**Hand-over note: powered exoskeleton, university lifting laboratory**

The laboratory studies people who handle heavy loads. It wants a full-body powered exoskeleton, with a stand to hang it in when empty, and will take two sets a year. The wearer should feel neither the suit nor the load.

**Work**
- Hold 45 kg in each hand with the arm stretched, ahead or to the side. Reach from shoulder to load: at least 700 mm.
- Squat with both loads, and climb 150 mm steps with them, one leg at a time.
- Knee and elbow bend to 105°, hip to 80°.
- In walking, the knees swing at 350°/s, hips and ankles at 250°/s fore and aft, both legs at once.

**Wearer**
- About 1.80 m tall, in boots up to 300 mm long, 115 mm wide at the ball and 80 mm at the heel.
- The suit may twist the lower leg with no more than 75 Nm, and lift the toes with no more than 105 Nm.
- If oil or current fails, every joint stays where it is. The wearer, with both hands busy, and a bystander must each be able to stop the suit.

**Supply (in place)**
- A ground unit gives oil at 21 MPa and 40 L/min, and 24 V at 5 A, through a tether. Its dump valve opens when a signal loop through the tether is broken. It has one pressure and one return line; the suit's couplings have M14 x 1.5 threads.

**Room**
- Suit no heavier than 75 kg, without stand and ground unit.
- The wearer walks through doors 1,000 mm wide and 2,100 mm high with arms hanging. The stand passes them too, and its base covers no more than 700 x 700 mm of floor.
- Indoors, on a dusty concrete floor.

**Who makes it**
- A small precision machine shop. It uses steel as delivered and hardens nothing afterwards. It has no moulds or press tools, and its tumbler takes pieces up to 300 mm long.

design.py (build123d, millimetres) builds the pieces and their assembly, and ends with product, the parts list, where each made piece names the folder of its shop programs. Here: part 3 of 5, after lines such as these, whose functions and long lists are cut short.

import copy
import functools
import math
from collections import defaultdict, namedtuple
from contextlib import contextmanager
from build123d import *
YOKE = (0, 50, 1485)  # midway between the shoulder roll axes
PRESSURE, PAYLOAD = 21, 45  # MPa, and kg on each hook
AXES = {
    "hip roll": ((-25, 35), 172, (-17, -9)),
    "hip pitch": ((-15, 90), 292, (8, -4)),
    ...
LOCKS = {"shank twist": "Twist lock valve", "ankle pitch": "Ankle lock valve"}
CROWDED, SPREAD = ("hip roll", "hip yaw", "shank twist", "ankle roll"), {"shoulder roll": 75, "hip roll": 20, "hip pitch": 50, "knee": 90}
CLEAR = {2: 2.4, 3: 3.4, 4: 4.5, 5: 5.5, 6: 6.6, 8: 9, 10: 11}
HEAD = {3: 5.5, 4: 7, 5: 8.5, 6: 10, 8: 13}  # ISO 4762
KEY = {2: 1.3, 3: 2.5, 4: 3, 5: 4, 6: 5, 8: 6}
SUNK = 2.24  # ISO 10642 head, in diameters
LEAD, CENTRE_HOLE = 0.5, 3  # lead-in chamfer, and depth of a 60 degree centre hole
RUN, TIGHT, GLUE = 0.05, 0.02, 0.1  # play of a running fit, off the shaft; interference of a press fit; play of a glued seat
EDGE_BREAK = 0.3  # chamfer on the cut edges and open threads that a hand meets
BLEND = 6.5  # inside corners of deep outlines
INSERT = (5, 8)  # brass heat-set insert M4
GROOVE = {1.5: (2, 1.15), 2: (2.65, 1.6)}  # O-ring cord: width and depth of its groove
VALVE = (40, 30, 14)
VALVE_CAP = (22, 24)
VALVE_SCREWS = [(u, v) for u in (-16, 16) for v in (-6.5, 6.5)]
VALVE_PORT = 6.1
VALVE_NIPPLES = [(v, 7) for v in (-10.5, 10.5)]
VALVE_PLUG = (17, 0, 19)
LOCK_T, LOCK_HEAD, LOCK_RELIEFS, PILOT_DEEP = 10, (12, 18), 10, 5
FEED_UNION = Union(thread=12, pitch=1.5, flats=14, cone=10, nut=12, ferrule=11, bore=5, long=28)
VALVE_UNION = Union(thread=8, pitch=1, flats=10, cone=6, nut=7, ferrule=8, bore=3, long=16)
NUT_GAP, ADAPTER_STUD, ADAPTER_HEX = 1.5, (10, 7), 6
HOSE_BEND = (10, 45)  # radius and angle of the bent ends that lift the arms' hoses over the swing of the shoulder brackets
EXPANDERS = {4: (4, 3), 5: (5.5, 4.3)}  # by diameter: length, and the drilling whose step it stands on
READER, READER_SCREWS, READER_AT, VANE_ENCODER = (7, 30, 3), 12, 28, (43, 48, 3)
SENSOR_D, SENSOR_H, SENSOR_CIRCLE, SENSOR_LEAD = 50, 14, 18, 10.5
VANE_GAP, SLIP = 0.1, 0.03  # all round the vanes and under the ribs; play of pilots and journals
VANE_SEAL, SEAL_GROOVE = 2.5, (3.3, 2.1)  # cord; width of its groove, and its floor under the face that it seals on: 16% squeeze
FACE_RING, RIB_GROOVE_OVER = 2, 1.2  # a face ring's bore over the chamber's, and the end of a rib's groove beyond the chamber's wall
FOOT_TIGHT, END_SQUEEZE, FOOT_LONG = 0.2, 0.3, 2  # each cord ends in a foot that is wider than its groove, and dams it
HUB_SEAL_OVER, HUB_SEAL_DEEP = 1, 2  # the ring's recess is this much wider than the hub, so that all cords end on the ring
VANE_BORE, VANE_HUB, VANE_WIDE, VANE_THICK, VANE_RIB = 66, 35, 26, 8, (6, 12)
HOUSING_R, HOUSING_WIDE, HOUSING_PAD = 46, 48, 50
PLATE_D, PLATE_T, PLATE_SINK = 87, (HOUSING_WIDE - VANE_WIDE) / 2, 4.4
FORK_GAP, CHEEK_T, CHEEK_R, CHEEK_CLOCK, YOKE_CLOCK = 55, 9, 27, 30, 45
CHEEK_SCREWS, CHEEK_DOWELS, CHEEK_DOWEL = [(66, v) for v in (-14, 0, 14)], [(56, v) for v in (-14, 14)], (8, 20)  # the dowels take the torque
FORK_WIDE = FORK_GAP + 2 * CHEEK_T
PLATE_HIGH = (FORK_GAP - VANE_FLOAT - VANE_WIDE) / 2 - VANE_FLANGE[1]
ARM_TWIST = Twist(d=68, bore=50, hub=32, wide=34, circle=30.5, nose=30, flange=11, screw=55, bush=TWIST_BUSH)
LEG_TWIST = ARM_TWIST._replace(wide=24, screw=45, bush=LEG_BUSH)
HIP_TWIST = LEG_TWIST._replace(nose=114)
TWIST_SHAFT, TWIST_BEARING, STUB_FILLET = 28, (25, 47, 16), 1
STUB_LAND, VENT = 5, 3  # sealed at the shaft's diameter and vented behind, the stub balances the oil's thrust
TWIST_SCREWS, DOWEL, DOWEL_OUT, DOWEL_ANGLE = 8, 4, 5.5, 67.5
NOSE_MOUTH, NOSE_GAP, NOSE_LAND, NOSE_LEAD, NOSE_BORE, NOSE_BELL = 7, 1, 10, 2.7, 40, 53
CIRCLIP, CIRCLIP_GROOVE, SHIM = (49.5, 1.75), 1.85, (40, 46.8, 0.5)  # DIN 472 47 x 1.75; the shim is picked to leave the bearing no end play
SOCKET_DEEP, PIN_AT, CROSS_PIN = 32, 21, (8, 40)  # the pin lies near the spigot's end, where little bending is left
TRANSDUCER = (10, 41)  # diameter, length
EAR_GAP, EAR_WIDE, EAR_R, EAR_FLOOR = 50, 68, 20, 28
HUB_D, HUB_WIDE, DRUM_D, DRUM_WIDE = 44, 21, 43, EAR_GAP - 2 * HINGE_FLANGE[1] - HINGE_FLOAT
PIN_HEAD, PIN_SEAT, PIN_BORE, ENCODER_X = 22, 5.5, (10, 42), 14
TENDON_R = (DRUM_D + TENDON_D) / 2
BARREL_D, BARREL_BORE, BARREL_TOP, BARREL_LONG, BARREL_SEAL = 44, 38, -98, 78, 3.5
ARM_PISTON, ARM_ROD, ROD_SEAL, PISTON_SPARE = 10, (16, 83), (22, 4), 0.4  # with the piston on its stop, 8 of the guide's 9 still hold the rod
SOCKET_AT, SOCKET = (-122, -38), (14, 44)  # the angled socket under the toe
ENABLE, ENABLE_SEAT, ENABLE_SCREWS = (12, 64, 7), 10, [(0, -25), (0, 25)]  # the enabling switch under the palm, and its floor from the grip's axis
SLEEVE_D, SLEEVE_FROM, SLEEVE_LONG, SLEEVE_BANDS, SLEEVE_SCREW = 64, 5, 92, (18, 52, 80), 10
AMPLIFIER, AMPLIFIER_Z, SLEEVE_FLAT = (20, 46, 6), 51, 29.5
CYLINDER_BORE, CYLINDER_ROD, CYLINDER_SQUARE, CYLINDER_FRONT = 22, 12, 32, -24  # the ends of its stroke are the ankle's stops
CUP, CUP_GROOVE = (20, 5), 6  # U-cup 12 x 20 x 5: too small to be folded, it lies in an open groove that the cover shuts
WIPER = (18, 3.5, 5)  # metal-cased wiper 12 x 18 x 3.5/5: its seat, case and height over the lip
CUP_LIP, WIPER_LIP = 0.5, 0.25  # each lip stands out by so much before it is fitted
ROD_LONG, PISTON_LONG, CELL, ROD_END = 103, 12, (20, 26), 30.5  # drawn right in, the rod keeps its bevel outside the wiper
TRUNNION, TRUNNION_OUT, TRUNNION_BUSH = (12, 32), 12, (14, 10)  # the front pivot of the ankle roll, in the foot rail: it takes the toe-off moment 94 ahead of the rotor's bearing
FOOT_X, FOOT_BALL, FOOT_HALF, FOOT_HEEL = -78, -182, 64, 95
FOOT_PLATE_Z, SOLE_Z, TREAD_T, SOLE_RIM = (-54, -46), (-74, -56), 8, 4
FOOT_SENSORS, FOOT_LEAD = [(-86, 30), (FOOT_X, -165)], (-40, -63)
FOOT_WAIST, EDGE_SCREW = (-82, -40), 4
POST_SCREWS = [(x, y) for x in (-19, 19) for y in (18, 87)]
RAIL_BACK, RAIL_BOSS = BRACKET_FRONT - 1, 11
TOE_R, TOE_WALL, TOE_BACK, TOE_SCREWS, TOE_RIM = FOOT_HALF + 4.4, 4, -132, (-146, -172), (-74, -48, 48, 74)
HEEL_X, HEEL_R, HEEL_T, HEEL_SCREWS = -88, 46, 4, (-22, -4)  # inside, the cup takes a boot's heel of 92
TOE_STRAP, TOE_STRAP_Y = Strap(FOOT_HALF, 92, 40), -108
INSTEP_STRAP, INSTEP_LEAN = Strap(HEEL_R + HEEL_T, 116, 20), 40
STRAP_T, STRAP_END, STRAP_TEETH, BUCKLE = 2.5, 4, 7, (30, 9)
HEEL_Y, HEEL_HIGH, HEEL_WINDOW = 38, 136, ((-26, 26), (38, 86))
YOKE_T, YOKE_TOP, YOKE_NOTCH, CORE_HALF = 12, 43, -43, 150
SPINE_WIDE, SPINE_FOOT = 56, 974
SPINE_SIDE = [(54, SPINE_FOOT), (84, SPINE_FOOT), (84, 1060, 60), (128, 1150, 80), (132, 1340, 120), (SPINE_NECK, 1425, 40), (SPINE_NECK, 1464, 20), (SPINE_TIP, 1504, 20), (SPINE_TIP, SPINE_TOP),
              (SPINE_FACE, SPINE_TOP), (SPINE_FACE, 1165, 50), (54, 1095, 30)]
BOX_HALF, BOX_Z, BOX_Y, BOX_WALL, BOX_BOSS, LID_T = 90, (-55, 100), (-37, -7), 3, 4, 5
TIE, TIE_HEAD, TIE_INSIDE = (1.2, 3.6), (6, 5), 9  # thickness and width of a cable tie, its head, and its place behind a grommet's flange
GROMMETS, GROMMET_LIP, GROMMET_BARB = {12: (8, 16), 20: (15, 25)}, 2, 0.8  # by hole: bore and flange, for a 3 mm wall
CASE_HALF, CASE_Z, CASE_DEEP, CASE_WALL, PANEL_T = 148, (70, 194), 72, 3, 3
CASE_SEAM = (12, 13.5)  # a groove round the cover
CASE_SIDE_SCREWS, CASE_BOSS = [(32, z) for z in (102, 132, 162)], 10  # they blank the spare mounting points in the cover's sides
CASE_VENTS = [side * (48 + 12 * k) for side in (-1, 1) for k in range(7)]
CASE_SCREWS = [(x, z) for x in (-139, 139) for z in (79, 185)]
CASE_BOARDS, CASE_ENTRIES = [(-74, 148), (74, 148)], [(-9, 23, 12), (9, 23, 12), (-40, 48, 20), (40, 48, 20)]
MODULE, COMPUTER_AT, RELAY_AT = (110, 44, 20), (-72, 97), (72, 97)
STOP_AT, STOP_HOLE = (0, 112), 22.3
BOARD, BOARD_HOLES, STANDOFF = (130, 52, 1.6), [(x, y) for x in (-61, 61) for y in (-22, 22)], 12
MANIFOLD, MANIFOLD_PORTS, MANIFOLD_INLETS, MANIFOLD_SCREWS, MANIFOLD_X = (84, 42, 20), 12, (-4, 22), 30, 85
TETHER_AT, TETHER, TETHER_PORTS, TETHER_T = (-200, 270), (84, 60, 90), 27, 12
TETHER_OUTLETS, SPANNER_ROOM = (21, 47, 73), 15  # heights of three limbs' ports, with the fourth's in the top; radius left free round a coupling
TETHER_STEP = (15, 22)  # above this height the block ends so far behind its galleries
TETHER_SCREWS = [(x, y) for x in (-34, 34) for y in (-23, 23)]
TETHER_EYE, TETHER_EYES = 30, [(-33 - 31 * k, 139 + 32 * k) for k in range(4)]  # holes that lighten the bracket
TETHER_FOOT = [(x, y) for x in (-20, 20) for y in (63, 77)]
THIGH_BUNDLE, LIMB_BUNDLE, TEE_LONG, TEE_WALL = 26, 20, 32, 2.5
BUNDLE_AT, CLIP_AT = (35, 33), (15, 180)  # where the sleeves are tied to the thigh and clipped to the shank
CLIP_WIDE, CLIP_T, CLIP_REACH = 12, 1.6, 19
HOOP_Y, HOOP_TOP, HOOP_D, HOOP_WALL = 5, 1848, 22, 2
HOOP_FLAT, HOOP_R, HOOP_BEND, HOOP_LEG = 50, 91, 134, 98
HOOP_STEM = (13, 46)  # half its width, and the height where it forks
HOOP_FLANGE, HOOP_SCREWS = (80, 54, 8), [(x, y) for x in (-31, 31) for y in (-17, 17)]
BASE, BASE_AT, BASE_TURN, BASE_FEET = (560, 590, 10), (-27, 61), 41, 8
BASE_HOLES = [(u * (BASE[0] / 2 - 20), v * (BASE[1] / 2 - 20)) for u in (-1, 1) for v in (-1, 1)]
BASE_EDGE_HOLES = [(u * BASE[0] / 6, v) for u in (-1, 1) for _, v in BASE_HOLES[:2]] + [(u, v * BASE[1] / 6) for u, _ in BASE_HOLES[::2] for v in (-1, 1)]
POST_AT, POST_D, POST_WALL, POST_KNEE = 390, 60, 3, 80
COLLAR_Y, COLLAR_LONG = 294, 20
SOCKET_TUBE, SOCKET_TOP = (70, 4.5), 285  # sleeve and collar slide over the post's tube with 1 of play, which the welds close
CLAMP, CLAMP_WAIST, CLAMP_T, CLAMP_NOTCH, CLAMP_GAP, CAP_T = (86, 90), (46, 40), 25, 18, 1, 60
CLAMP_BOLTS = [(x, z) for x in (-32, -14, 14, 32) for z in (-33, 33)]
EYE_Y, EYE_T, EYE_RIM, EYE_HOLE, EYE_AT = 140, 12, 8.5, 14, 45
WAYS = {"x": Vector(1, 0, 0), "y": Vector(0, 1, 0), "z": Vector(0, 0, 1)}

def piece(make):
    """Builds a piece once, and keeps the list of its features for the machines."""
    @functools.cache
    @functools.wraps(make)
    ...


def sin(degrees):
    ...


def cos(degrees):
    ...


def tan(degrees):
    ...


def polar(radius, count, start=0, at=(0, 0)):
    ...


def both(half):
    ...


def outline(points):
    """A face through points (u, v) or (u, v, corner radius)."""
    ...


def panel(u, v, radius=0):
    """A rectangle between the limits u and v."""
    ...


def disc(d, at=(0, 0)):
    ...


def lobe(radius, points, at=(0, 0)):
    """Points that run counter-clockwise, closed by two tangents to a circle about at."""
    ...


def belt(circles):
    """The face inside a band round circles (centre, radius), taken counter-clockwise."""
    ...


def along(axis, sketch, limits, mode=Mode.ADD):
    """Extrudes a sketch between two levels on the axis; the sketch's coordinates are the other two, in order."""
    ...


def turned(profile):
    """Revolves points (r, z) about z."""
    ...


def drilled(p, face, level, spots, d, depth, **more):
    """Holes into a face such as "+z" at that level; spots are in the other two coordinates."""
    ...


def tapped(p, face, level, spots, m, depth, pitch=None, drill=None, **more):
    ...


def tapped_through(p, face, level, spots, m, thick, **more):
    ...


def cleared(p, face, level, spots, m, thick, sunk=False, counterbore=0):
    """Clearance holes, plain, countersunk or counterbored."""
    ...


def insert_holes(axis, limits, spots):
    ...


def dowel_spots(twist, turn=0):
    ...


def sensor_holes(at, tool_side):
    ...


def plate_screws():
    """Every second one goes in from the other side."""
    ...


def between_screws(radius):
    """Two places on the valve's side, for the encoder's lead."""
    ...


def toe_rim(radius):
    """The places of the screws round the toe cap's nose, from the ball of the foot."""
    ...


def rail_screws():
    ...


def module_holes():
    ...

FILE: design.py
@piece
def make_case_cover():
    bottom, top = CASE_Z
    with BuildPart() as p:
        along("y", panel(both(CASE_HALF), CASE_Z, 4), (0, CASE_DEEP))
        chamfer(p.edges().group_by(Axis.Y)[-1], 2)
        along("y", panel(both(CASE_HALF - CASE_WALL), (bottom + CASE_WALL, top - CASE_WALL), 2), (0, CASE_DEEP - CASE_WALL), Mode.SUBTRACT)
        for x, z in CASE_SCREWS:
            along("y", panel((x - 7, x + 7), (z - 7, z + 7), 2), (0, 18))
        along("y", panel(both(CASE_HALF + 1), (bottom - 1, top + 1)) - panel(both(CASE_HALF - 1), (bottom + 1, top - 1), 3), CASE_SEAM, Mode.SUBTRACT)
        along("y", disc(STOP_HOLE, STOP_AT), (0, CASE_DEEP), Mode.SUBTRACT)
        for *at, hole in CASE_ENTRIES:
            along("z", disc(hole, at), (bottom, bottom + CASE_WALL), Mode.SUBTRACT)
        for x in CASE_VENTS:
            along("y", panel((x - 2, x + 2), (bottom + 30, top - 30), 1.9), (CASE_DEEP - CASE_WALL, CASE_DEEP), Mode.SUBTRACT)
        insert_holes("y", (0, INSERT[1] + 3), CASE_SCREWS)
        for side in (-1, 1):
            boss = side * CASE_HALF, side * (CASE_HALF - INSERT[1] - 1)
            for at in CASE_SIDE_SCREWS:
                along("x", disc(CASE_BOSS, at), boss)
            insert_holes("x", boss, CASE_SIDE_SCREWS)
    return p.part


@piece
def make_limb_board():
    with BuildPart() as p:
        along("z", panel(both(BOARD[0] / 2), both(BOARD[1] / 2)), (0, BOARD[2]))
        drilled(p, "+z", BOARD[2], BOARD_HOLES, 3.2, BOARD[2] + 0.5)
    return p.part


@piece
def make_tether_bracket():
    (x, y), deep, window = TETHER_AT, TETHER[1], TETHER_PORTS + SPANNER_ROOM
    front, back, half = SPINE_SIDE[0][0] + 1, SPINE_SIDE[1][0], window + TETHER_T
    with BuildPart() as p:
        along("z", outline([(28, front, 4), (28, back + 30, 20), (x + half, y + deep / 2, 10), (x - half, y + deep / 2, 4), (x - half, y - deep / 2, 4), (x + 30, y - deep / 2, 20), (-28, back + 10, 20), (-28, front, 4)]), (0, TETHER_T))
        along("z", panel((x - window, x + window), (y - SPANNER_ROOM, y + SPANNER_ROOM), SPANNER_ROOM - 1), (0, TETHER_T), Mode.SUBTRACT)
        for at in TETHER_EYES:
            along("z", disc(TETHER_EYE, at), (0, TETHER_T), Mode.SUBTRACT)
        cleared(p, "+z", TETHER_T, TETHER_FOOT + [(x + u, y + v) for u, v in TETHER_SCREWS], 6, TETHER_T)
    return p.part


@piece
def make_tether_block():
    """A pressure and a return gallery, each with a port for every limb, and the loom's way between them; all ports are ISO 9974."""
    wide, deep, high = TETHER
    with BuildPart() as p:
        along("z", panel(both(wide / 2), both(deep / 2), 6), (0, high))
        along("z", panel(both(wide), (TETHER_STEP[0], deep)), (TETHER_STEP[1], high), Mode.SUBTRACT)
        for face, level in (("+z", high), ("-z", 0)):
            tapped(p, face, level, [(0, 0)], 14, 14, pitch=1.5, drill=high / 2 + 1)
        tapped(p, "-z", 0, [(u, 0) for u in both(TETHER_PORTS)], 14, 14, pitch=1.5, drill=TETHER_OUTLETS[-1] + 3)
        tapped(p, "-y", -deep / 2, [(u, z) for u in both(TETHER_PORTS) for z in TETHER_OUTLETS], 10, 9.5, pitch=1, drill=deep / 2)
        tapped(p, "+z", high, [(u, 0) for u in both(TETHER_PORTS)], 10, 9.5, pitch=1, drill=high - TETHER_OUTLETS[-1])
        tapped(p, "-z", 0, TETHER_SCREWS, 6, 15)
    return p.part


# ---- Hoop and stand

def hoop_end():
    """Where the hoop's left leg ends, from the middle of its top."""
    return HOOP_FLAT / 2 + HOOP_R * sin(HOOP_BEND) + HOOP_LEG * cos(HOOP_BEND), HOOP_R * (cos(HOOP_BEND) - 1) - HOOP_LEG * sin(HOOP_BEND)


@piece
def make_hoop():
    (x, z), flat = hoop_end(), HOOP_FLAT / 2
    bow = lambda side, a: (side * (flat + HOOP_R * sin(a)), 0, HOOP_R * (cos(a) - 1))
    with BuildPart() as p:
        with BuildLine() as path:
            Line((x, 0, z), bow(1, HOOP_BEND))
            ThreePointArc(bow(1, HOOP_BEND), bow(1, HOOP_BEND / 2), bow(1, 0))
            Line(bow(1, 0), bow(-1, 0))
            ThreePointArc(bow(-1, 0), bow(-1, HOOP_BEND / 2), bow(-1, HOOP_BEND))
            Line(bow(-1, HOOP_BEND), (-x, 0, z))
        with BuildSketch(Plane((x, 0, z), z_dir=(-cos(HOOP_BEND), 0, sin(HOOP_BEND)))):
            Circle(HOOP_D / 2)
            Circle(HOOP_D / 2 - HOOP_WALL, mode=Mode.SUBTRACT)
        sweep(path=path.wire())
    return p.part


@piece
def make_hoop_foot():
    (x, z), (wide, deep, thick) = hoop_end(), HOOP_FLANGE
    z, y, land = z + HOOP_TOP - YOKE[2] - YOKE_TOP, HOOP_Y - YOKE[1], HOOP_D / 2 + 4
    slope = lambda reach: (x + reach * sin(HOOP_BEND), z + reach * cos(HOOP_BEND))
    half = [(HOOP_STEM[0], 0), (*HOOP_STEM, 20), (slope(land)[0], slope(land)[1] - 4), slope(land), slope(-land)]
    with BuildPart() as p:
        along("y", outline(half + [(-u, *rest) for u, *rest in half[::-1]]), both(70))
        along("x", outline([(y - land, 130), (y - land, 58, 20), (-deep / 2, 16, 10), (-deep / 2, 0), (10, 0), (10, 20, 14), (y + land, 66, 20), (y + land, 130)]), both(60), Mode.INTERSECT)
        along("z", panel(both(wide / 2), both(deep / 2), 6), (0, thick))
        cleared(p, "-z", 0, HOOP_SCREWS, 6, thick)
    return p.part


@piece
def make_stand_plate():
    with BuildPart() as p:
        along("z", panel(both(BASE[0] / 2), both(BASE[1] / 2), 5), (0, BASE[2]))
        tapped_through(p, "+z", BASE[2], BASE_HOLES + BASE_EDGE_HOLES, 8, BASE[2], lead=EDGE_BREAK)
    return p.part


def tube(d, wall, long, mitres=(0, 0)):
    """A tube along z from 0, whose ends rise toward +y by their mitres."""
    rise = [d * tan(m) for m in mitres]
    with BuildPart() as p:
        along("z", disc(d) - disc(d - 2 * wall), (-d, long + d))
        along("x", outline([(-d, -rise[0]), (d, rise[0]), (d, long + rise[1]), (-d, long - rise[1])]), both(d), Mode.INTERSECT)
    return p


FLOOR = BASE_FEET + BASE[2]
MITRE = 22.5
POST_LONG = HOOP_TOP - POST_KNEE - FLOOR
KNEE_LONG = POST_KNEE / cos(45)
ARM_LONG = POST_AT - POST_KNEE - HOOP_Y - CLAMP_T


@piece
def make_post_sleeve():
    return tube(*SOCKET_TUBE, SOCKET_TOP - FLOOR).part


@piece
def make_stand_collar():
    return tube(*SOCKET_TUBE, COLLAR_LONG).part


@piece
def make_post():
    return tube(POST_D, POST_WALL, POST_LONG, (0, MITRE)).part


@piece
def make_post_knee():
    return tube(POST_D, POST_WALL, KNEE_LONG, (-MITRE, MITRE)).part


@piece
def make_stand_arm():
    return tube(POST_D, POST_WALL, ARM_LONG, (-MITRE, 0)).part


@piece
def make_lifting_eye():
    with BuildPart() as p:
        along("z", lobe(POST_D / 2 + EYE_RIM, [(EYE_HOLE, EYE_AT), (-EYE_HOLE, EYE_AT)]) + disc(2 * EYE_HOLE, (0, EYE_AT)) - disc(SOCKET_TUBE[0] - 2 * SOCKET_TUBE[1]) - disc(EYE_HOLE, (0, EYE_AT)), (0, EYE_T))
    return p.part


def clamp_half(thick, start, notched):
    wide, high = CLAMP
    with BuildPart() as p:
        notches = [panel(sorted((side * CLAMP_WAIST[0] / 2, side * wide)), both(CLAMP_WAIST[1] / 2), BLEND) for side in (-1, 1)]
        along("y", panel(both(wide / 2), both(high / 2), 6), (start, thick))
        for notch in notches:
            along("y", notch, (0, notched), Mode.SUBTRACT)
        along("x", disc(HOOP_D), both(wide), Mode.SUBTRACT)
    return p


@piece
def make_hoop_clamp():
    with BuildPart() as p:
        add(clamp_half(CLAMP_T, 0, CLAMP_NOTCH).part)
        tapped(p, "-y", 0, CLAMP_BOLTS, 8, 18)
    return p.part


@piece
def make_clamp_cap():
    with BuildPart() as p:
        add(clamp_half(CAP_T, CLAMP_GAP, CAP_T).part)
        cleared(p, "+y", CAP_T, CLAMP_BOLTS, 8, CAP_T - CLAMP_GAP)
    return p.part


# ---- Rod end M8
ROD_END_D = 8  # bore in the ball (H7)
ROD_END_TH = 8  # thread
ROD_END_PITCH = 1.25  # thread pitch
ROD_END_B = 12  # ball width
ROD_END_C = 9  # eye width
ROD_END_HEAD = 24  # eye diameter
ROD_END_BALL = 15.88  # ball diameter
ROD_END_H = 42  # ball's centre to the end of the stud
ROD_END_TL = 25  # thread length


def make_rod_end_body():
    with BuildPart() as body:
        with Locations(Location((0, 0, 0), (90, 0, 0))):
            Cylinder(ROD_END_HEAD / 2, ROD_END_C)
        fillet(body.edges().filter_by(GeomType.CIRCLE), ROD_END_C * 0.15)
        with BuildSketch(Plane.XZ):  # half of the neck and stud, turned about z
            with BuildLine():
                Polyline((0, -ROD_END_BALL / 4 - ROD_END_HEAD / 4), (ROD_END_TH * 0.58, -ROD_END_BALL / 4 - ROD_END_HEAD / 4), (ROD_END_TH * 0.56, -ROD_END_HEAD / 2 - ROD_END_PITCH),
                         (ROD_END_TH / 2, ROD_END_TL - ROD_END_H), (ROD_END_TH / 2, ROD_END_PITCH - ROD_END_H), (ROD_END_TH / 2 - ROD_END_PITCH * 0.7, -ROD_END_H), (0, -ROD_END_H), close=True)
            make_face()
        revolve(axis=Axis.Z)
        with Locations(Location((0, ROD_END_C / 2, 0), (90, 0, 0)), Location((0, -ROD_END_C / 2, 0), (90, 0, 0))):
            Cylinder(ROD_END_BALL * 0.35 + ROD_END_HEAD * 0.15, ROD_END_C * 0.1, mode=Mode.SUBTRACT)  # the race lies a little below the eye's faces
        Sphere(ROD_END_BALL / 2 + 0.03, mode=Mode.SUBTRACT)
    return body.part


def make_rod_end_ball():
    with BuildPart() as ball:
        Sphere(ROD_END_BALL / 2)
        Box(ROD_END_BALL, ROD_END_B, ROD_END_BALL, mode=Mode.INTERSECT)
        with Locations(Location((0, 0, 0), (90, 0, 0))):
            Cylinder(ROD_END_D / 2, ROD_END_B, mode=Mode.SUBTRACT)
    return ball.part


# ---- Emergency stop button
STOP_D = 22  # threaded body in the hole
STOP_COLLAR = 29.5  # collar diameter
STOP_COLLAR_H = 11  # collar height
STOP_HEAD = 30  # mushroom head diameter
STOP_HEAD_H = 19  # head height
STOP_RISE = 39  # head's top above the panel
STOP_TRAVEL = 5  # travel to the latch
STOP_PANEL = 2  # panel thickness that it is drawn for
STOP_MAX_PANEL = 5  # thickest panel
STOP_NUT = 29  # fixing ring diameter
STOP_NUT_H = 6  # fixing ring height
STOP_DEEP = 47  # depth behind the panel's front
STOP_BLOCK_W = 10  # width of one contact block
STOP_BLOCK_L = 38  # length of the contact blocks
STOP_BLOCKS = 2  # contact blocks side by side
STOP_SCREW = 5.5  # head of a terminal screw, turned from behind


def make_stop_body():
    with BuildPart() as body:
        Cylinder(STOP_COLLAR / 2, STOP_COLLAR_H, align=(Align.CENTER, Align.CENTER, Align.MIN))
        fillet(body.edges().group_by(Axis.Z)[-1], 1.2)
        Cylinder(STOP_D / 2, STOP_MAX_PANEL + STOP_NUT_H + 2, rotation=(180, 0, 0), align=(Align.CENTER, Align.CENTER, Align.MIN))
        with Locations((0, 0, STOP_COLLAR_H)):
            Cylinder(0.41 * STOP_D + 0.15, 2 * STOP_TRAVEL + 2, mode=Mode.SUBTRACT)  # the head's stem slides here
    return body.part


def make_stop_head():
    with BuildPart() as head:
        with Locations((0, 0, STOP_RISE - STOP_HEAD_H / 2)):
            Cylinder(STOP_HEAD / 2, STOP_HEAD_H)
        fillet(head.edges().group_by(Axis.Z)[-1], 0.5 * STOP_HEAD_H)
        fillet(head.edges().group_by(Axis.Z)[0], 1.5)
        with Locations((0, 0, STOP_COLLAR_H - 0.8)):
            Cylinder(0.41 * STOP_D, STOP_RISE - STOP_COLLAR_H - 2, align=(Align.CENTER, Align.CENTER, Align.MIN))
    return head.part


def make_stop_nut():
    with BuildPart() as nut:
        with Locations((0, 0, -STOP_PANEL - STOP_NUT_H / 2)):
            Cylinder(STOP_NUT / 2, STOP_NUT_H)
            with PolarLocations(STOP_NUT / 2, 12):
                Cylinder(0.05 * STOP_NUT, STOP_NUT_H, mode=Mode.SUBTRACT)
            Cylinder(STOP_D / 2, STOP_NUT_H, mode=Mode.SUBTRACT)
    return nut.part


def make_stop_contacts():
    top = -STOP_MAX_PANEL - STOP_NUT_H - 2
    with BuildPart() as contacts:
        with Locations((0, 0, top - 3)):
            Box(STOP_COLLAR, STOP_COLLAR, 6)  # coupling on the body's end
        fillet(contacts.edges().filter_by(Axis.Z), 2)
        with Locations((0, 0, (top - 6 - STOP_DEEP) / 2)):
            with GridLocations(STOP_BLOCK_W, 0, STOP_BLOCKS, 1):
                Box(STOP_BLOCK_W - 0.3, STOP_BLOCK_L, STOP_DEEP + top - 6)
        with GridLocations(STOP_BLOCK_W, STOP_BLOCK_L, STOP_BLOCKS, 2):
            with Locations((0, 0, 8 - STOP_DEEP)):
                Box(4.5, 12, 4.5, mode=Mode.SUBTRACT)  # the wire goes in at the block's end
        with GridLocations(STOP_BLOCK_W, STOP_BLOCK_L - 10, STOP_BLOCKS, 2):
            with Locations((0, 0, -STOP_DEEP)):
                Cylinder(STOP_SCREW / 2 + 0.5, 6, mode=Mode.SUBTRACT)
            with Locations((0, 0, 2.2 - STOP_DEEP)):
                Cylinder(STOP_SCREW / 2, 2.4)  # terminal screw, sunk
            with Locations((0, 0, 1 - STOP_DEEP)):
                Box(STOP_SCREW, 1, 1.6, mode=Mode.SUBTRACT)
    return contacts.part


# ---- Bought parts

def ring(profile):
    with BuildPart() as p:
        turned(profile)
    return p.part


def sleeve(bore, d, long):
    return ring([(bore / 2, 0), (d / 2, 0), (d / 2, long), (bore / 2, long)])


def hexagon(flats):
    return outline(polar(flats / 2 / cos(30), 6))


@functools.cache
def make_screw(kind, m, long):
    """Cap (ISO 4762), Button (ISO 7380), Sunk (ISO 10642) or Plug (ISO 4026)."""
    r = m / 2
    head = {"Cap": [(r, 0), (HEAD.get(m, 0) / 2, 0), (HEAD.get(m, 0) / 2, 0.9 * m), (HEAD.get(m, 0) / 2 - 0.1 * m, m), (0, m)],
            "Button": [(r, 0), (0.9 * m, 0), (0.9 * m, 0.1 * m), (0.7 * m, 0.36 * m), (0.42 * m, 0.55 * m), (0, 0.55 * m)],
            "Sunk": [(r, r - SUNK * r), (SUNK * r, 0), (0, 0)],
            "Plug": [(r, 0), (0, 0)]}[kind]
    top, key = head[-1][1], KEY[m] if kind == "Cap" else {2: 1.3, 3: 2, 4: 2.5, 5: 3, 6: 4, 8: 5}[m] if kind != "Plug" else m / 2
    with BuildPart() as p:
        turned([(0, -long), (0.8 * r, -long), (r, 0.1 * m - long), *head])
        along("z", hexagon(key), (top - 0.45 * m, top), Mode.SUBTRACT)
    return p.part


@functools.cache
def make_o_ring(bore, cord):
    with BuildPart() as p:
        Torus((bore + cord) / 2, cord / 2)
    return p.part


def make_cord(bend, end, wide):
    """A seal cord, mitred round three sides of a vane or rib that lies along x: its back at the radius bend, its legs to the radius end."""
    z = (wide - SEAL_GROOVE[1]) / 2
    with BuildPart() as p:
        with BuildLine() as path:
            Polyline((end, 0, z), (bend, 0, z), (bend, 0, -z), (end, 0, -z))
        with BuildSketch(Plane((end, 0, z), z_dir=(1, 0, 0))):
            RegularPolygon(VANE_SEAL / 2, 8, major_radius=False, rotation=22.5)
        sweep(path=path.wire(), transition=Transition.RIGHT)
    return p.part


def make_vane_seal(bore, hub, wide):
    """Both feet are squeezed against the ends of their grooves, under the hub's seals."""
    half, end, middle = (SEAL_GROOVE[0] + FOOT_TIGHT) / 2, hub / 2 + VANE_GAP - END_SQUEEZE, (wide - SEAL_GROOVE[1]) / 2
    floor, top = (middle + u for u in both(VANE_SEAL / 2))
    cord, flank = make_cord((bore - SEAL_GROOVE[1]) / 2, end, wide), [(half, top), (half, floor + 1.1), (0.7, floor)]
    with BuildPart() as p:
        add(cord)
        for side in (-1, 1):
            along("x", outline([(hand * y, side * z) for hand in (1, -1) for y, z in flank[::hand]]), (end, end + FOOT_LONG))
    return p.part


def make_chamber_seal(bore, hub, wide):
    """The cords of both ribs, spliced into both face rings, so that a seal without an end runs round the oil on either side of them."""
    (groove_wide, groove_deep), ring_r, proud = SEAL_GROOVE, (bore + FACE_RING + 1.5) / 2, (VANE_SEAL - SEAL_GROOVE[1]) / 2
    foot, face = bore / 2 + RIB_GROOVE_OVER - groove_wide / 2, wide / 2
    cord = make_cord((hub + groove_deep) / 2, foot, wide)
    with BuildPart() as p:
        add([cord, Rot(0, 0, 180) * cord])
        for side in (-1, 1):
            for hand in (-1, 1):
                along("z", disc(groove_wide + FOOT_TIGHT, (hand * foot, 0)), (side * (face - groove_deep - proud), side * (face + proud)))
                along("z", panel((hand * foot, hand * ring_r), both(VANE_SEAL / 2 + FOOT_TIGHT)), (side * (face - GROOVE[1.5][1] - proud), side * (face + proud)))
            revolve(Plane.XZ * outline(polar(0.75 / cos(22.5), 8, 22.5, (ring_r, side * (face - GROOVE[1.5][1] / 2)))), Axis.Z)
    return p.part


def make_hub_seal(shaft, hub):
    """A lip on the shaft and one on the recess; both bear on the end of the hub."""
    inner, outer, face = shaft / 2 - 0.15, (hub + HUB_SEAL_OVER) / 2 + 0.15, -VANE_GAP - END_SQUEEZE
    middle = (inner + outer) / 2 - 0.3
    return ring([(inner, face), (middle - 0.6, face), (middle, 1), (middle + 0.6, face), (outer, face), (outer, HUB_SEAL_DEEP - LEAD), (outer - LEAD, HUB_SEAL_DEEP),
                 (inner + LEAD, HUB_SEAL_DEEP), (inner, HUB_SEAL_DEEP - LEAD)])


def make_piston_seal(bore):
    """A square low-friction ring for the groove of a 2 mm cord."""
    half, inner, outer = GROOVE[2][0] / 2 - 0.3, bore / 2 - GROOVE[2][1] - 0.2, bore / 2 + 0.15
    return ring([(inner, -half), (outer, -half), (outer, half), (inner, half)])


def make_ankle_rod_seal():
    """A U-cup with its heel on z = 0, and its lips open to the oil."""
    inner, outer, high = CYLINDER_ROD / 2, CUP[0] / 2, CUP[1]
    middle = (inner + outer) / 2
    flank = lambda r, out: [(r - out * 0.1, 0), (r - out * 0.2, 0.4 * high), (r + out * CUP_LIP, 0.8 * high), (r - out * LEAD, high), (middle + out * 0.8, high)]
    return ring([*flank(outer, 1), (middle, 0.55 * high, 0.4), *flank(inner, -1)[::-1]])


def make_ankle_rod_wiper():
    """Its case stands on z = 0 and is sold larger than its seat; its lip leans out along the rod."""
    rod, case, (_, deep, high) = CYLINDER_ROD / 2, WIPER[0] / 2 + TIGHT, WIPER
    return ring([(rod + LEAD, 0), (case - LEAD, 0), (case, LEAD), (case, deep), (rod + 1.5, deep), (rod + LEAD, high), (rod - WIPER_LIP, high), (rod - WIPER_LIP, high - LEAD), (rod + LEAD, deep - 1)])

@functools.cache
def make_dowel(d, long):
    return ring([(0, 0), (0.4 * d, 0), (d / 2, 0.1 * d), (d / 2, long - 0.1 * d), (0.4 * d, long), (0, long)])


def make_ball_bearing_outer(size, shoulder):
    return sleeve(shoulder + 0.2, size[1], size[2])


def make_ball_bearing_inner(size, shoulder):
    return sleeve(size[0], shoulder, size[2])


def make_circlip():
    with BuildPart() as p:
        along("z", disc(CIRCLIP[0]) - disc(CIRCLIP[0] - 7, (0, -0.6)) - panel(both(3.5), (-30, 0)), (0, CIRCLIP[1]))
    return p.part


def make_servo_valve():
    long, wide, high = VALVE
    with BuildPart() as p:
        along("z", panel(both(long / 2), both(wide / 2)), (0, high))
        along("x", outline([(-wide / 2, high), (wide / 2, high), (wide / 2, VALVE_CAP[1], 6), (-wide / 2, VALVE_CAP[1], 6)]), both(VALVE_CAP[0] / 2))
        for at in VALVE_NIPPLES:
            along("x", disc(VALVE_UNION.thread, at) - disc(VALVE_UNION.bore, at), (long / 2, long / 2 + VALVE_UNION.cone))
        along("x", disc(6, VALVE_PLUG[1:]), (VALVE_CAP[0] / 2, VALVE_PLUG[0]))
        for at in VALVE_SCREWS:
            along("z", disc(CLEAR[3], at), (0, high), Mode.SUBTRACT)
        for at in polar(VALVE_PORT, 4):
            along("z", disc(VALVE_UNION.bore, at), (0, PILOT_DEEP), Mode.SUBTRACT)
    return p.part


def make_lock_valve():
    """The service ports run through the plate, and pilot and drain open in its top. Its head holds the release screw between the two reliefs."""
    (long, wide, _), (reach, high) = VALVE, LOCK_HEAD
    end, middle = -long / 2 - reach, -(long + reach) / 2
    with BuildPart() as p:
        along("z", panel((end, long / 2), both(wide / 2), 2), (0, LOCK_T))
        along("z", panel((end, -long / 2 - LEAD), both(wide / 2), 2), (LOCK_T, high))
        for at in VALVE_SCREWS + [(u, 0) for u in both(VALVE_PORT)]:
            along("z", disc(CLEAR[3], at), (0, LOCK_T), Mode.SUBTRACT)
        for v in both(VALVE_PORT):
            along("z", disc(VALVE_UNION.bore, (0, v)), (LOCK_T - PILOT_DEEP, LOCK_T), Mode.SUBTRACT)
        for v in both(LOCK_RELIEFS):
            along("z", Pos(middle, v) * hexagon(7), (high, high + 2))
        along("z", Pos(middle, 0) * (disc(HEAD[4]) - hexagon(KEY[4])), (high, high + 4))
    return p.part


def make_enabling_switch():
    with BuildPart() as p:
        along("z", panel(both(ENABLE[0] / 2), both(ENABLE[1] / 2), 4.2), (0, ENABLE[2]))
        chamfer(p.edges().group_by(Axis.Z)[-1], 1.5)
        cleared(p, "+z", ENABLE[2], ENABLE_SCREWS, 3, ENABLE[2], sunk=True)
    return p.part


def strap_half(strap, side):
    """One side of an arch over the boot, from its screw on the x axis to the crown."""
    arch = lambda half, high, low: outline([(-half, low), (half, low), (half, high, half), (-half, high, half)])
    half, outside = strap.wide / 2, strap.half + STRAP_T
    edge = [(STRAP_END, -STRAP_END, 2), (half, strap.wide), (half, 2 * strap.high)]
    along("y", arch(outside, strap.high + STRAP_T, -STRAP_END) - arch(strap.half, strap.high, -STRAP_END), both(half))
    along("x", outline(edge + [(-y, *rest) for y, *rest in edge[::-1]]) - disc(CLEAR[4]), (0, side * (outside + 1)), Mode.INTERSECT)


def make_buckle_strap(strap):
    """The half of a ratchet strap that carries the buckle and its release lever."""
    (long, high), top = BUCKLE, strap.high + STRAP_T
    with BuildPart() as p:
        strap_half(strap, -1)
        sag = strap.half - math.sqrt(strap.half ** 2 - long ** 2)
        along("y", outline([(0, top - 1), (0, top + high, 3), (-long, top + high - sag / 2, 1), (-long, top + high - sag / 2 - 3), (-long / 2, top + 2), (-long / 2, top - sag / 4 - 1)]), both(strap.wide / 2 - 2))
    return p.part


def make_ladder_strap(strap):
    """The toothed half of a ratchet strap."""
    r = strap.half + STRAP_T
    with BuildPart() as p:
        strap_half(strap, 1)
        for k in range(1, STRAP_TEETH + 1):
            along("y", Pos(0, strap.high - strap.half) * Rot(0, 0, -5 * k) * outline([(-1.5, r - 0.5), (1.5, r - 0.5), (1.5, r + 1.2)]), both(strap.wide / 2 - 3))
    return p.part


def make_encoder_reader():
    with BuildPart() as p:
        along("z", panel(both(READER[0] / 2), both(READER[1] / 2), 1), (0, READER[2]))
        cleared(p, "+z", READER[2], [(0, v) for v in both(READER_SCREWS)], 2, READER[2], sunk=True)
    return p.part


def make_bush(bore, d, long):
    """A wrapped bush, which is sold larger than its seat."""
    return sleeve(bore, d + 2 * TIGHT, long)


def make_flanged_bush(size, collar):
    bore, r, long, (flange, thick) = size[0] / 2, size[1] / 2 + TIGHT, size[2], collar
    return ring([(bore, -long), (r - LEAD, -long), (r, 1 - long), (r, 0), (flange / 2, 0), (flange / 2, thick), (bore, thick)])


def make_twist_encoder_ring():
    bore, high = TWIST_BEARING[0] / 2, NOSE_MOUTH + NOSE_GAP
    return ring([(bore, 0), (18, 0), (18, high - 1), (15.5, high - 1), (15.5, high), (bore, high)])


def make_force_sensor():
    with BuildPart() as p:
        turned([(0, 0), (SENSOR_D / 2, 0), (SENSOR_D / 2, 6), (SENSOR_D / 2 - 1, 6), (SENSOR_D / 2 - 1, 8), (SENSOR_D / 2, 8), (SENSOR_D / 2, SENSOR_H), (0, SENSOR_H)])
        drilled(p, "-z", 0, sensor_holes((0, 0), False), 5, 12.5, flat=True)
        drilled(p, "+z", SENSOR_H, sensor_holes((0, 0), True), 5, 12.5, flat=True)
    return p.part


def make_load_cell():
    r, long = CELL[0] / 2, CELL[1]
    return ring([(0, 10), (4, 10), (4, 0), (r - 1, 0), (r, -1), (r, 1 - long), (r - 1, -long), (4, -long), (4, 14 - long), (0, 14 - long)])


def make_nut(m, flats, high):
    with BuildPart() as p:
        along("z", hexagon(flats) - disc(m), (0, high))
    return p.part


def make_fitting(m, flats, stud, high, tail):
    """A straight ISO 9974-2 stud, with its seal under the hexagon, and a swaged ferrule."""
    with BuildPart() as p:
        turned([(0.3 * m, -stud), (m / 2, -stud), (m / 2, 0), (tail / 2, 0), (tail / 2, high), (0.3 * m, high)])
        along("z", hexagon(flats) - disc(0.6 * m), (0, flats / 2))
    return p.part


def make_hose_adapter():
    """An ISO 9974-2 stud with its seal under the hexagon, and the cone for a swivel nut."""
    (m, stud), union = ADAPTER_STUD, FEED_UNION
    bore, r, top = union.bore / 2, union.thread / 2, ADAPTER_HEX + union.cone
    with BuildPart() as p:
        turned([(bore, -stud), (m / 2, -stud), (m / 2, 0), (r, 0), (r, top - LEAD), (r - LEAD, top), (bore, top)])
        along("z", hexagon(union.flats) - disc(union.bore), (0, ADAPTER_HEX))
    return p.part


def make_hose_end(union):
    """A swaged ferrule and the nut that turns on it, drawn up on a cone whose root is at z = 0."""
    with BuildPart() as p:
        along("z", hexagon(union.flats), (NUT_GAP, NUT_GAP + union.nut))
        along("z", disc(union.ferrule), (NUT_GAP + union.nut + 1, union.long))
        along("z", disc(union.ferrule - 2), (union.cone, union.long))
        along("z", disc(union.thread), (0, union.cone), Mode.SUBTRACT)
        along("z", disc(union.bore), (0, union.long), Mode.SUBTRACT)
    return p.part


def bent_ferrule():
    """The place of a bent hose end's ferrule, which leans toward +x."""
    radius, turn = HOSE_BEND
    return Pos(radius, 0, NUT_GAP + FEED_UNION.nut) * Rot(0, turn, 0) * Pos(-radius, 0, 0)


def ferrule_long(union):
    return union.long - NUT_GAP - union.nut


def make_bent_hose_end():
    union, (radius, turn), top = FEED_UNION, HOSE_BEND, NUT_GAP + FEED_UNION.nut
    with BuildPart() as p:
        along("z", hexagon(union.flats) - disc(union.bore), (NUT_GAP, top))
        along("z", disc(union.thread), (0, union.cone), Mode.SUBTRACT)
        revolve(Pos(0, 0, top) * (disc(union.ferrule - 3) - disc(union.bore)), Axis((radius, 0, top), (0, 1, 0)), turn)
        extrude(bent_ferrule() * (disc(union.ferrule) - disc(union.bore)), amount=ferrule_long(union))
    return p.part


def make_expander(d):
    """A serrated cup, as the ball that is driven into it has spread it."""
    r, long = d / 2 + TIGHT, EXPANDERS[d][0]
    return ring([(0, -long), (r - 0.1, -long), (r, LEAD - long), (r, 0), (0.7 * r, 0), (0.7 * r, -0.7 * r), (0.4 * r, -0.3 * r), (0, -0.2 * r)])


def make_transducer():
    """Its seal lies under the shoulder, and its hexagon at the free end."""
    d, long = TRANSDUCER
    with BuildPart() as p:
        turned([(0, -6), (3, -6), (3, 0), (d / 2, 0), (d / 2, long - 6), (0, long - 6)])
        along("z", hexagon(d - 2) - disc(4), (long - 6, long))
    return p.part


def make_transducer_plug():
    return ring([(0, -6), (2, -6), (2, 0), (5.3, 0), (5.3, 17), (4, 20), (0, 20)])


def make_grip_socket():
    d, long = SOCKET
    with BuildPart() as p:
        turned([(0, -d / 2 - 4), (d / 2 - 1, -d / 2 - 4), (d / 2 - 1, 0), (4, 0), (4, 12), (2, 12), (2, 0), (0, 0)])
        along("y", disc(d, (0, -d / 2 - 4)), (-d / 2, long - d / 2))
    return p.part


def make_amplifier():
    with BuildPart() as p:
        along("z", panel(both(AMPLIFIER[0] / 2), both(AMPLIFIER[1] / 2), 3), (0, AMPLIFIER[2]))
        chamfer(p.edges().group_by(Axis.Z)[-1], 1.5)
    return p.part


def make_module():
    with BuildPart() as p:
        along("z", panel(both(MODULE[0] / 2), both(MODULE[1] / 2), 2), (0, MODULE[2]))
        drilled(p, "-z", 0, module_holes(), 3, 9, flat=True)
    return p.part


def make_spacer():
    with BuildPart() as p:
        along("z", hexagon(5.5) - disc(3), (0, STANDOFF))
    return p.part


def make_insert():
    return ring([(2, -INSERT[1]), (INSERT[0] / 2, -INSERT[1]), (INSERT[0] / 2, 0), (2, 0)])


def make_grommet(hole):
    """Pushed in from outside: a flange on one side of the wall, a tapered barb on the other."""
    (bore, flange), lip, wall = (d / 2 for d in GROMMETS[hole]), GROMMET_LIP, BOX_WALL
    return ring([(bore, lip, 0.4), (flange, lip, 0.8), (flange, 0), (hole / 2, 0), (hole / 2, -wall), (hole / 2 + GROMMET_BARB, -wall), (hole / 2 - 0.5, -wall - lip), (bore, -wall - lip, 0.4)])


def make_cable_tie(d):
    """Drawn tight round a cable of that diameter; its head does not pass the grommet."""
    with BuildPart() as p:
        along("z", disc(d + 2 * TIE[0]), both(TIE[1] / 2))
        along("z", panel((d / 2, d / 2 + TIE_HEAD[1]), both(TIE_HEAD[0] / 2)), both(TIE[1] / 2 + 0.5))
        along("z", disc(d - 0.1), both(TIE[1]), Mode.SUBTRACT)
    return p.part


def make_thigh_tie():
    """Round the thigh sleeve, its amplifier and the hoses."""
    core, corners = ((0, 0), SLEEVE_D / 2 - 1), [((u, 2 - SLEEVE_FLAT - AMPLIFIER[2]), 2.1) for u in both(AMPLIFIER[0] / 2 - 2)]
    circles = [core, (BUNDLE_AT, THIGH_BUNDLE / 2 + TEE_WALL), core, *corners]
    with BuildPart() as p:
        along("z", belt([(at, r + TIE[0]) for at, r in circles]) + panel((-SLEEVE_D / 2 - TIE_HEAD[1], 0), both(TIE_HEAD[0] / 2)) - belt(circles), both(TIE[1] / 2))
    return p.part


def make_hose_clip():
    """A cushioned P-clip that lies on z = 0, with its screw at the origin and the hoses along y."""
    centre = CLIP_REACH, LIMB_BUNDLE / 2 + CLIP_T
    with BuildPart() as p:
        along("z", lobe(CLIP_WIDE / 2, [(CLIP_REACH, v) for v in both(CLIP_WIDE / 2)]) - disc(CLEAR[5]), (0, CLIP_T))
        along("y", disc(LIMB_BUNDLE + 2 * CLIP_T, centre) - disc(LIMB_BUNDLE - 0.1, centre), both(CLIP_WIDE / 2))
    return p.part


def make_hose_branch(d):
    r, half = d / 2, TEE_LONG / 2
    return ring([(r - 0.05, -half), (r + LEAD, -half), (r + TEE_WALL, 4 - half), (r + TEE_WALL, half - 4), (r + LEAD, half), (r - 0.05, half)])


def make_stand_foot():
    return ring([(0, -BASE_FEET), (14, -BASE_FEET), (15, 0), (4, 0), (4, BASE[2] + 1), (0, BASE[2] + 1)])


# ---- The fitter's bench: where each copy lies, what it moves with, and the order in which it goes in

PLACES, BODIES = defaultdict(list), defaultdict(list, frame=[])
JOINS, JOINTS, DRIVES, COUPLES, LOOPS, CABLES, TOOLS = [], [], [], [], [], [], []
ORDER = [[]]
FRAMES, VALVES, MANIFOLDS, TERMINALS, TEES, BANDS = {}, {}, {}, {}, {}, {}
UP, DOWN, LEFT, RIGHT, BACK, AHEAD = (0, 0, 1), (0, 0, -1), (1, 0, 0), (-1, 0, 0), (0, 1, 0), (0, -1, 0)
SIDES = {-1: "right", 1: "left"}
FLIP = Rot(180, 0, 0)


def point(frame, at=(0, 0, 0)):
    return [round(v, 4) for v in (frame * Pos(*at)).position]


def heading(frame, way):
    return [round(v, 6) for v in ((frame * Pos(*way)).position - frame.position).normalized()]


def axes(z, x, at=(0, 0, 0)):
    """A place whose z and x point these ways."""
    return Plane(at, x_dir=x, z_dir=z).location


def mouth(frame, face, level, spot):
    """The place of a screw in a hole that drilled() made with these words."""
    k = "xyz".index(face[1])
    return frame * Plane((*spot[:k], level, *spot[k:]), z_dir=WAYS[face[1]] * (1 if face[0] == "+" else -1)).location


def copy_of(name, at, body):
    PLACES[name].append(at)
    BODIES[body].append(f"{name}-{len(PLACES[name])}")
    return BODIES[body][-1]


def step(copies, way, travel):
    ORDER[-1].append({"put": copies, "from": way, "travel": travel} if ORDER[-1] else {"put": copies})


def put(name, at, body, way=UP, travel=40, **joins):
    """Adds a copy, which comes in along a way of its own frame; press=other and the like join it."""
    new = copy_of(name, at, body)
    step([new], heading(at, way), travel)
    JOINS.extend([new, other, kind] for kind, others in joins.items() for other in ([others] if isinstance(others, str) else others))
    return new


def screws(kind, m, long, frame, body, face, level, spots, colour="", travel=None):
    places = [mouth(frame, face, level, spot) for spot in spots]
    copies = [copy_of(f"{colour}{kind} screw M{m}x{long}", at, body) for at in places]
    step(copies, heading(places[0], UP), travel or long + 2)
    return copies


@contextmanager
def aside(name, frame, way, travel, approach=None):
    """What is put inside this block is built aside, and then comes in as one; approach is a move that brings it to the start of its way."""
    ORDER.append([])
    yield
    steps = ORDER.pop()
    ORDER[-1].append({"group": name, "steps": steps})
    first = all("group" in s for s in ORDER[-1])
    ORDER[-1].append({"put": [f"@{name}"]} if first else {"put": [f"@{name}"], "from": heading(frame, way), "travel": travel})
    if approach:
        ORDER[-1][-1] = {"put": [f"@{name}"], "path": [[round(v * long, 4) for v in heading(frame, towards)] for towards, long in ((way, travel), approach)]}


def angle(axis, side):
    return AXES[axis][2][side > 0]


def vane_torque(bore, hub, wide, pressure=PRESSURE):
    return round(pressure * wide * (bore ** 2 - hub ** 2) / 4000)


def piston_torque(bore, rod, lever, pressure=PRESSURE):
    return round(pressure * math.pi * (bore ** 2 - rod ** 2) / 4000 * lever)


def twist_torque(twist, pressure=PRESSURE):
    return vane_torque(twist.bore, twist.hub, twist.wide, pressure)


VANE_TORQUE, TENDON_TORQUE = vane_torque(VANE_BORE, VANE_HUB, VANE_WIDE), piston_torque(BARREL_BORE, ARM_ROD[0], TENDON_R)


def servo_axis(axis, side, on, moves, frame, way, by, torque, peak=None):
    (low, high), speed, _ = AXES[axis]
    name = f"{SIDES[side]} {axis}"
    JOINTS.append({"name": name, "type": "hinge", "on": on, "moves": moves, "at": point(frame), "axis": heading(frame, way), "range": [low - angle(axis, side), high - angle(axis, side)]})
    if axis in CROWDED:
        JOINTS[-1]["after"] = {f"{hand} {other}": value - angle(other, s) for other, value in SPREAD.items() for s, hand in SIDES.items() if (other, s) != (axis, side)}
    DRIVES.append({"joint": name, "by": by, "rated": torque, "peak": peak or torque, "speed": speed})


def o_ring(bore, cord, at, body, way=UP):
    return put(f"O-ring {bore}x{cord}", at, body, way, 16)


def fit_inserts(host, at, body, face, level, spots):
    for spot in spots:
        put("Threaded insert", mouth(at, face, level, spot), body, travel=12, press=host)  # melted in with a hot tip


def fit_valve(name, at, body):
    valve = at * Pos(0, 0, LOCK_T)
    VALVES[name] = body, valve
    put(LOCKS.get(name.partition(" ")[2], "Lock valve"), at, body, travel=20)
    put("Servo valve", valve, body, travel=20)
    screws("Cap", 3, 30, valve, body, "+z", VALVE[2], VALVE_SCREWS)


def fit_plugs(d, frame, body, host, face, level, spots, travel=8):
    for spot in spots:
        put(f"Expander plug {d}", mouth(frame, face, level, spot), body, travel=travel, press=host)


def fit_dowels(frame, host, face, level, spots, proud):
    for spot in spots:
        put("Cheek dowel", mouth(frame, face, level, spot) * Pos(0, 0, proud - CHEEK_DOWEL[1]), "frame", travel=16, press=host)


def terminal(name, body, at, spot, way):
    """Where a lead leaves its part, and which way."""
    TERMINALS[name] = [body, point(at, spot), heading(at, way)]


def fit_reader(name, at, body, way=LEFT):
    terminal(f"{name} encoder", body, at, (way[0] * READER[0] / 2, way[1] * READER[1] / 2, READER[2] / 2), way)
    put("Encoder reader", at, body, travel=10)
    screws("Sunk", 2, 6, at, body, "+z", READER[2], [(0, v) for v in both(READER_SCREWS)])


def fit_bearing(name, at, seat, shaft, outer_body, inner_body, way, travel):
    outer, inner = copy_of(f"{name} outer ring", at, outer_body), copy_of(f"{name} inner ring", at, inner_body)
    step([outer, inner], heading(at, way), travel)
    JOINS.extend([[outer, seat, "press"], [inner, shaft, "press"]])


def fit_rotor(name, kind, at, body, vanes, wide, travel):
    """A rotor with the cords round its vanes, which lie along the x of the place vanes."""
    with aside(f"{name} rotor", at, UP, travel):
        rotor = put(kind, at, body)
        for turn in (0, 180):
            put(f"Vane seal {wide}", at * vanes * Rot(0, 0, turn), body, LEFT, 20)
    return rotor


def fit_chamber_seal(middle, body, wide):
    """One ring is folded and threaded through the chamber; then rings and cords are pressed into their grooves."""
    ORDER[-1].append({"put": [copy_of(f"Chamber seal {wide}", middle, body)], "in_place": "threaded"})


def fit_vane(name, housing, rotor_at, housed, shafted, plate="Vane plate", read=1):
    """Rotor, plates, bushes and read head of a large vane actuator; its housing lies on the bench, and read is the side of its encoder."""
    fit_chamber_seal(housing, housed, VANE_WIDE)
    rotor = fit_rotor(name, "Vane rotor", rotor_at, shafted, Pos(), VANE_WIDE, 80)
    ends = [housing * Pos(0, 0, VANE_WIDE / 2), housing * FLIP * Pos(0, 0, VANE_WIDE / 2)][::read]
    for k, at in enumerate(ends):
        with aside(f"{name} plate {k + 1}", at, UP, 40):
            seat = put(plate, at, housed)
            put("Vane hub seal", at, housed, DOWN, 12, press=seat)
            put("Vane bush", at * Pos(0, 0, PLATE_HIGH), housed, travel=16, press=seat)
    for at in ends:
        screws("Cap", 4, 40, at, housed, "+z", PLATE_T - PLATE_SINK, plate_screws()[::2])
    fit_reader(name, ends[0] * Pos(READER_AT, 0, PLATE_T), housed)
    return rotor


def rim_valve(housing):
    return housing * axes(LEFT, DOWN, (HOUSING_PAD, 0, 0)) * Rot(0, 0, 90)


def fit_encoder_ring(at, body, host):
    """The ring on the inner face of a fork, whose z points out through that face."""
    put("Vane encoder ring", at * Pos(0, 0, FORK_GAP / 2 - VANE_ENCODER[2]), body, DOWN, 10, glue=host)


def fit_cheek(name, fork, side, body, block, read):
    """One cheek of a fork whose z is the joint's axis and whose x points to its block; the one on the side read carries the encoder's ring."""
    out = fork if side > 0 else fork * FLIP
    at = out * Pos(0, 0, (FORK_GAP + CHEEK_T) / 2)
    for spot in CHEEK_DOWELS:
        put("Cheek dowel", out * Pos(*spot, FORK_WIDE / 2 - CHEEK_DOWEL[1]), body, travel=16, press=block)
    if side == read:
        with aside(f"{name} cheek", out, UP, 20):
            fit_encoder_ring(out, body, put("Cheek", at, body))
    else:
        put("Cheek", at, body, travel=20)
    screws("Button", 6, 20, out, body, "+z", FORK_WIDE / 2, CHEEK_SCREWS)


def fit_rotor_ends(fork, body):
    for at in (fork, fork * FLIP):
        put("Rotor washer", at * Pos(0, 0, FORK_WIDE / 2), body, travel=6)
        screws("Button", 8, 16, at, body, "+z", FORK_WIDE / 2 + 2, [(0, 0)])


def fit_twist(name, liner, unit, turn, twist, link, housed, shafted, lead, valve=None, turned_over=False):
    """A twist actuator under the face z = 0 of a link; its rotor stands turned by turn, its valve by valve, and its encoder's lead leaves on the side lead."""
    kind = {ARM_TWIST: "Arm", HIP_TWIST: "Hip", LEG_TWIST: "Leg"}[twist]
    face, end = unit * Pos(0, 0, -twist.wide), unit * Pos(0, 0, -twist.wide - twist.nose)
    put("Twist bush" if twist == ARM_TWIST else "Leg bush", unit * Pos(0, 0, STUB_LAND), housed, DOWN, 22, press=link)
    put("Twist hub seal", unit, housed, DOWN, 12, press=link)
    middle = Pos(0, 0, -twist.wide / 2)
    with aside(f"{name} actuator", unit, DOWN, 30):
        nose = put(f"{kind} nose", face, housed)
        put("Twist hub seal", face * FLIP, housed, DOWN, 12, press=nose)
        with aside(f"{name} liner", unit, UP, 20):
            liner = put(liner, face * FLIP if turned_over else unit, housed)
            fit_chamber_seal(unit * middle, housed, twist.wide)
            for spot in dowel_spots(twist):
                put(f"Dowel {DOWEL}x{twist.wide + 2 * DOWEL_OUT:g}", face * Pos(*spot, -DOWEL_OUT), housed, travel=48, press=liner)
        rotor = fit_rotor(name, f"{kind} vane rotor", unit * Rot(0, 0, turn), shafted, middle * Rot(0, 0, 90), twist.wide, twist.nose + 75)
        fit_bearing("Twist bearing", end * Pos(0, 0, NOSE_MOUTH), nose, rotor, housed, shafted, DOWN, 60)
        put("Bearing shim", end * Pos(0, 0, NOSE_MOUTH - SHIM[2]), housed, DOWN, 44)
        put("Circlip", end * Pos(0, 0, NOSE_MOUTH - SHIM[2] - CIRCLIP[1]), housed, DOWN, 44, snap=nose)
        put("Twist encoder ring", end * Pos(0, 0, -NOSE_GAP), shafted, DOWN, 44, press=rotor)
        put("Twist encoder stator", end * Pos(0, 0, 0.5), housed, DOWN, 42, glue=nose)
        spot = between_screws(NOSE_BELL / 2)[lead > 0]
        terminal(f"{name} encoder", housed, end, (*spot, NOSE_LEAD), (*spot, 0))
    screws("Cap", 4, twist.screw, face, housed, "-z", -twist.flange, polar(twist.circle, TWIST_SCREWS), travel=twist.nose + twist.screw + 20)
    if valve is not None:
        fit_valve(name, unit * axes(RIGHT, BACK, (-twist.d / 2, 0, -twist.wide / 2)) * Rot(0, 0, valve), housed)
    return liner, rotor, nose


def fit_cross_pin(shaft, rotor, link, body):
    """The pin across a twist rotor; shaft is the rotor's frame at the face of the link that it turns."""
    put("Cross pin", shaft * axes(BACK, LEFT, (0, -CROSS_PIN[1] / 2, -PIN_AT)), body, travel=50, press=[link, rotor])


def fit_hub(at, hub, body, outer):
    """Bushes and encoder ring of a hinge whose axis is x; the ring lies on the side outer."""
    for way in (LEFT, RIGHT):
        put("Hinge bush", at * axes(way, BACK) * Pos(0, 0, DRUM_WIDE / 2), body, travel=20, press=hub)
    put("Hinge encoder ring", at * axes((outer, 0, 0), BACK) * Pos(0, 0, ENCODER_X - 2.5), body, travel=18, glue=hub)


def fit_hinge_pin(ears, body):
    put("Hinge pin", ears * axes(RIGHT, BACK, (EAR_GAP / 2, 0, 0)), body, DOWN, 76)
    screws("Sunk", 5, 16, ears, body, "-x", -EAR_WIDE / 2, [(0, 0)])


def fit_clip(name, at, body, link):
    """A clip whose sleeve runs down the link."""
    put("Hose clip", at, body, travel=30)
    screws("Button", 5, 12, at, body, "+z", CLIP_T, [(0, 0)])
    TERMINALS[f"{name} clip"] = [body, point(at, (CLIP_REACH, 0, LIMB_BUNDLE / 2 + CLIP_T)), heading(link, DOWN)]


def fit_sensor(name, at, body, lead, way=UP):
    put("Force sensor", at, body, way, 20)
    terminal(f"{name} sensor", body, at, (lead[0] * SENSOR_D / 2, lead[1] * SENSOR_D / 2, SENSOR_LEAD), lead)


def manifold_ports(at):
    """Its two inlets and two outlets."""
    return [mouth(at, "+y", MANIFOLD[1] / 2, (u, 0)) for u in MANIFOLD_INLETS], [mouth(at, "+x", MANIFOLD[0] / 2, (v, 0)) for v in both(MANIFOLD_PORTS)]


def tether_outlets():
    """A pressure and a return port for each limb."""
    block, pair = Pos(*TETHER_AT, SPINE_FOOT), both(TETHER_PORTS)
    return [[mouth(block, "-y", -TETHER[1] / 2, (u, z)) for u in pair] for z in TETHER_OUTLETS] + [[mouth(block, "+z", TETHER[2], (u, 0)) for u in pair]]


def fit_manifold(name, at, top):
    """A limb's manifold, with its face on the side top of z outward."""
    MANIFOLDS[name] = at
    with aside(f"{name} manifold", at, (0, 0, top), 24):
        put("Limb manifold", at, "frame")
        for port in sum(manifold_ports(at), []):
            put("Hose adapter", port, "frame", travel=12)
    screws("Cap", 4, 30, at, "frame", "+z" if top > 0 else "-z", top * MANIFOLD[2] / 2, [(u, 0) for u in both(MANIFOLD_SCREWS)])


def fit_strap(name, strap, at, body, screw):
    step([copy_of(f"{name} strap", at, body), copy_of(f"{name} ladder", at, body)], heading(at, UP), 50)
    for face, way in (("+x", 1), ("-x", -1)):
        screws("Button", 4, screw, at, body, face, way * (strap.half + STRAP_T), [(0, 0)], "Black ")


def build_foot(side, foot, body):
    name, hand = SIDES[side].title(), lambda spots: [(side * x, y) for x, y in spots]
    (low, high), outward = FOOT_PLATE_Z, Rot(0, 0, 90 - 90 * side)
    with aside(f"{body} sole", foot, (-side, 0, 0), 120):
        put(f"{name} foot plate", foot, body)
        for at, part, lead in zip(hand(FOOT_SENSORS), ("heel", "ball"), (AHEAD, BACK)):
            fit_sensor(f"{SIDES[side]} {part}", foot * Pos(*at, low - SENSOR_H), body, lead, DOWN)
            screws("Sunk", 5, 16, foot, body, "+z", high, sensor_holes(at, True))
        cap, cup = foot * Pos(side * FOOT_X, FOOT_BALL, low), foot * Pos(side * HEEL_X, HEEL_Y, low)
        put("Toe cap", cap, body, travel=20)
        put("Heel strap", cup, body, travel=20)
        for face, way in (("+x", 1), ("-x", -1)):
            screws("Button", 4, 12, cap, body, face, way * TOE_R, [(y - FOOT_BALL, EDGE_SCREW) for y in TOE_SCREWS], "Black ")
            screws("Button", 4, 12, cup, body, face, way * (HEEL_R + HEEL_T), [(HEEL_SCREWS[1], EDGE_SCREW)], "Black ")
        for at in toe_rim(TOE_R):
            screws("Button", 4, 12, cap * at.location, body, "+z", 0, [(0, 0)], "Black ")
        screws("Button", 4, 12, cup, body, "+y", HEEL_R + HEEL_T, [(0, EDGE_SCREW)], "Black ")
        fit_strap("Toe", TOE_STRAP, foot * Pos(side * FOOT_X, TOE_STRAP_Y, low + EDGE_SCREW) * outward, body, 12)
        fit_strap("Instep", INSTEP_STRAP, cup * Pos(0, HEEL_SCREWS[0], EDGE_SCREW) * Rot(INSTEP_LEAN, 0, 0) * outward, body, 16)
        sole = put(f"{name} sole", foot, body, DOWN, 20)
        screws("Sunk", 5, 16, foot, body, "-z", SOLE_Z[0], [spot for at in hand(FOOT_SENSORS) for spot in sensor_holes(at, False)])
    with aside(f"{body} rail", foot, AHEAD, TRUNNION_OUT + 2, ((side, 0, 0), 60)):
        rail = put("Foot rail", foot, body)
        put("Trunnion bush", foot * axes(AHEAD, LEFT, (0, RAIL_BACK, 0)), body, DOWN, 14, press=rail)
    screws("Sunk", 6, 30, foot, body, "-z", SOLE_Z[0], hand(POST_SCREWS + rail_screws()))
    put("Tread", foot * Pos(0, 0, SOLE_Z[0] - TREAD_T / 2) * Rot(0, 0 if side > 0 else 180, 0), body, (0, 0, -side), 10, glue=sole)
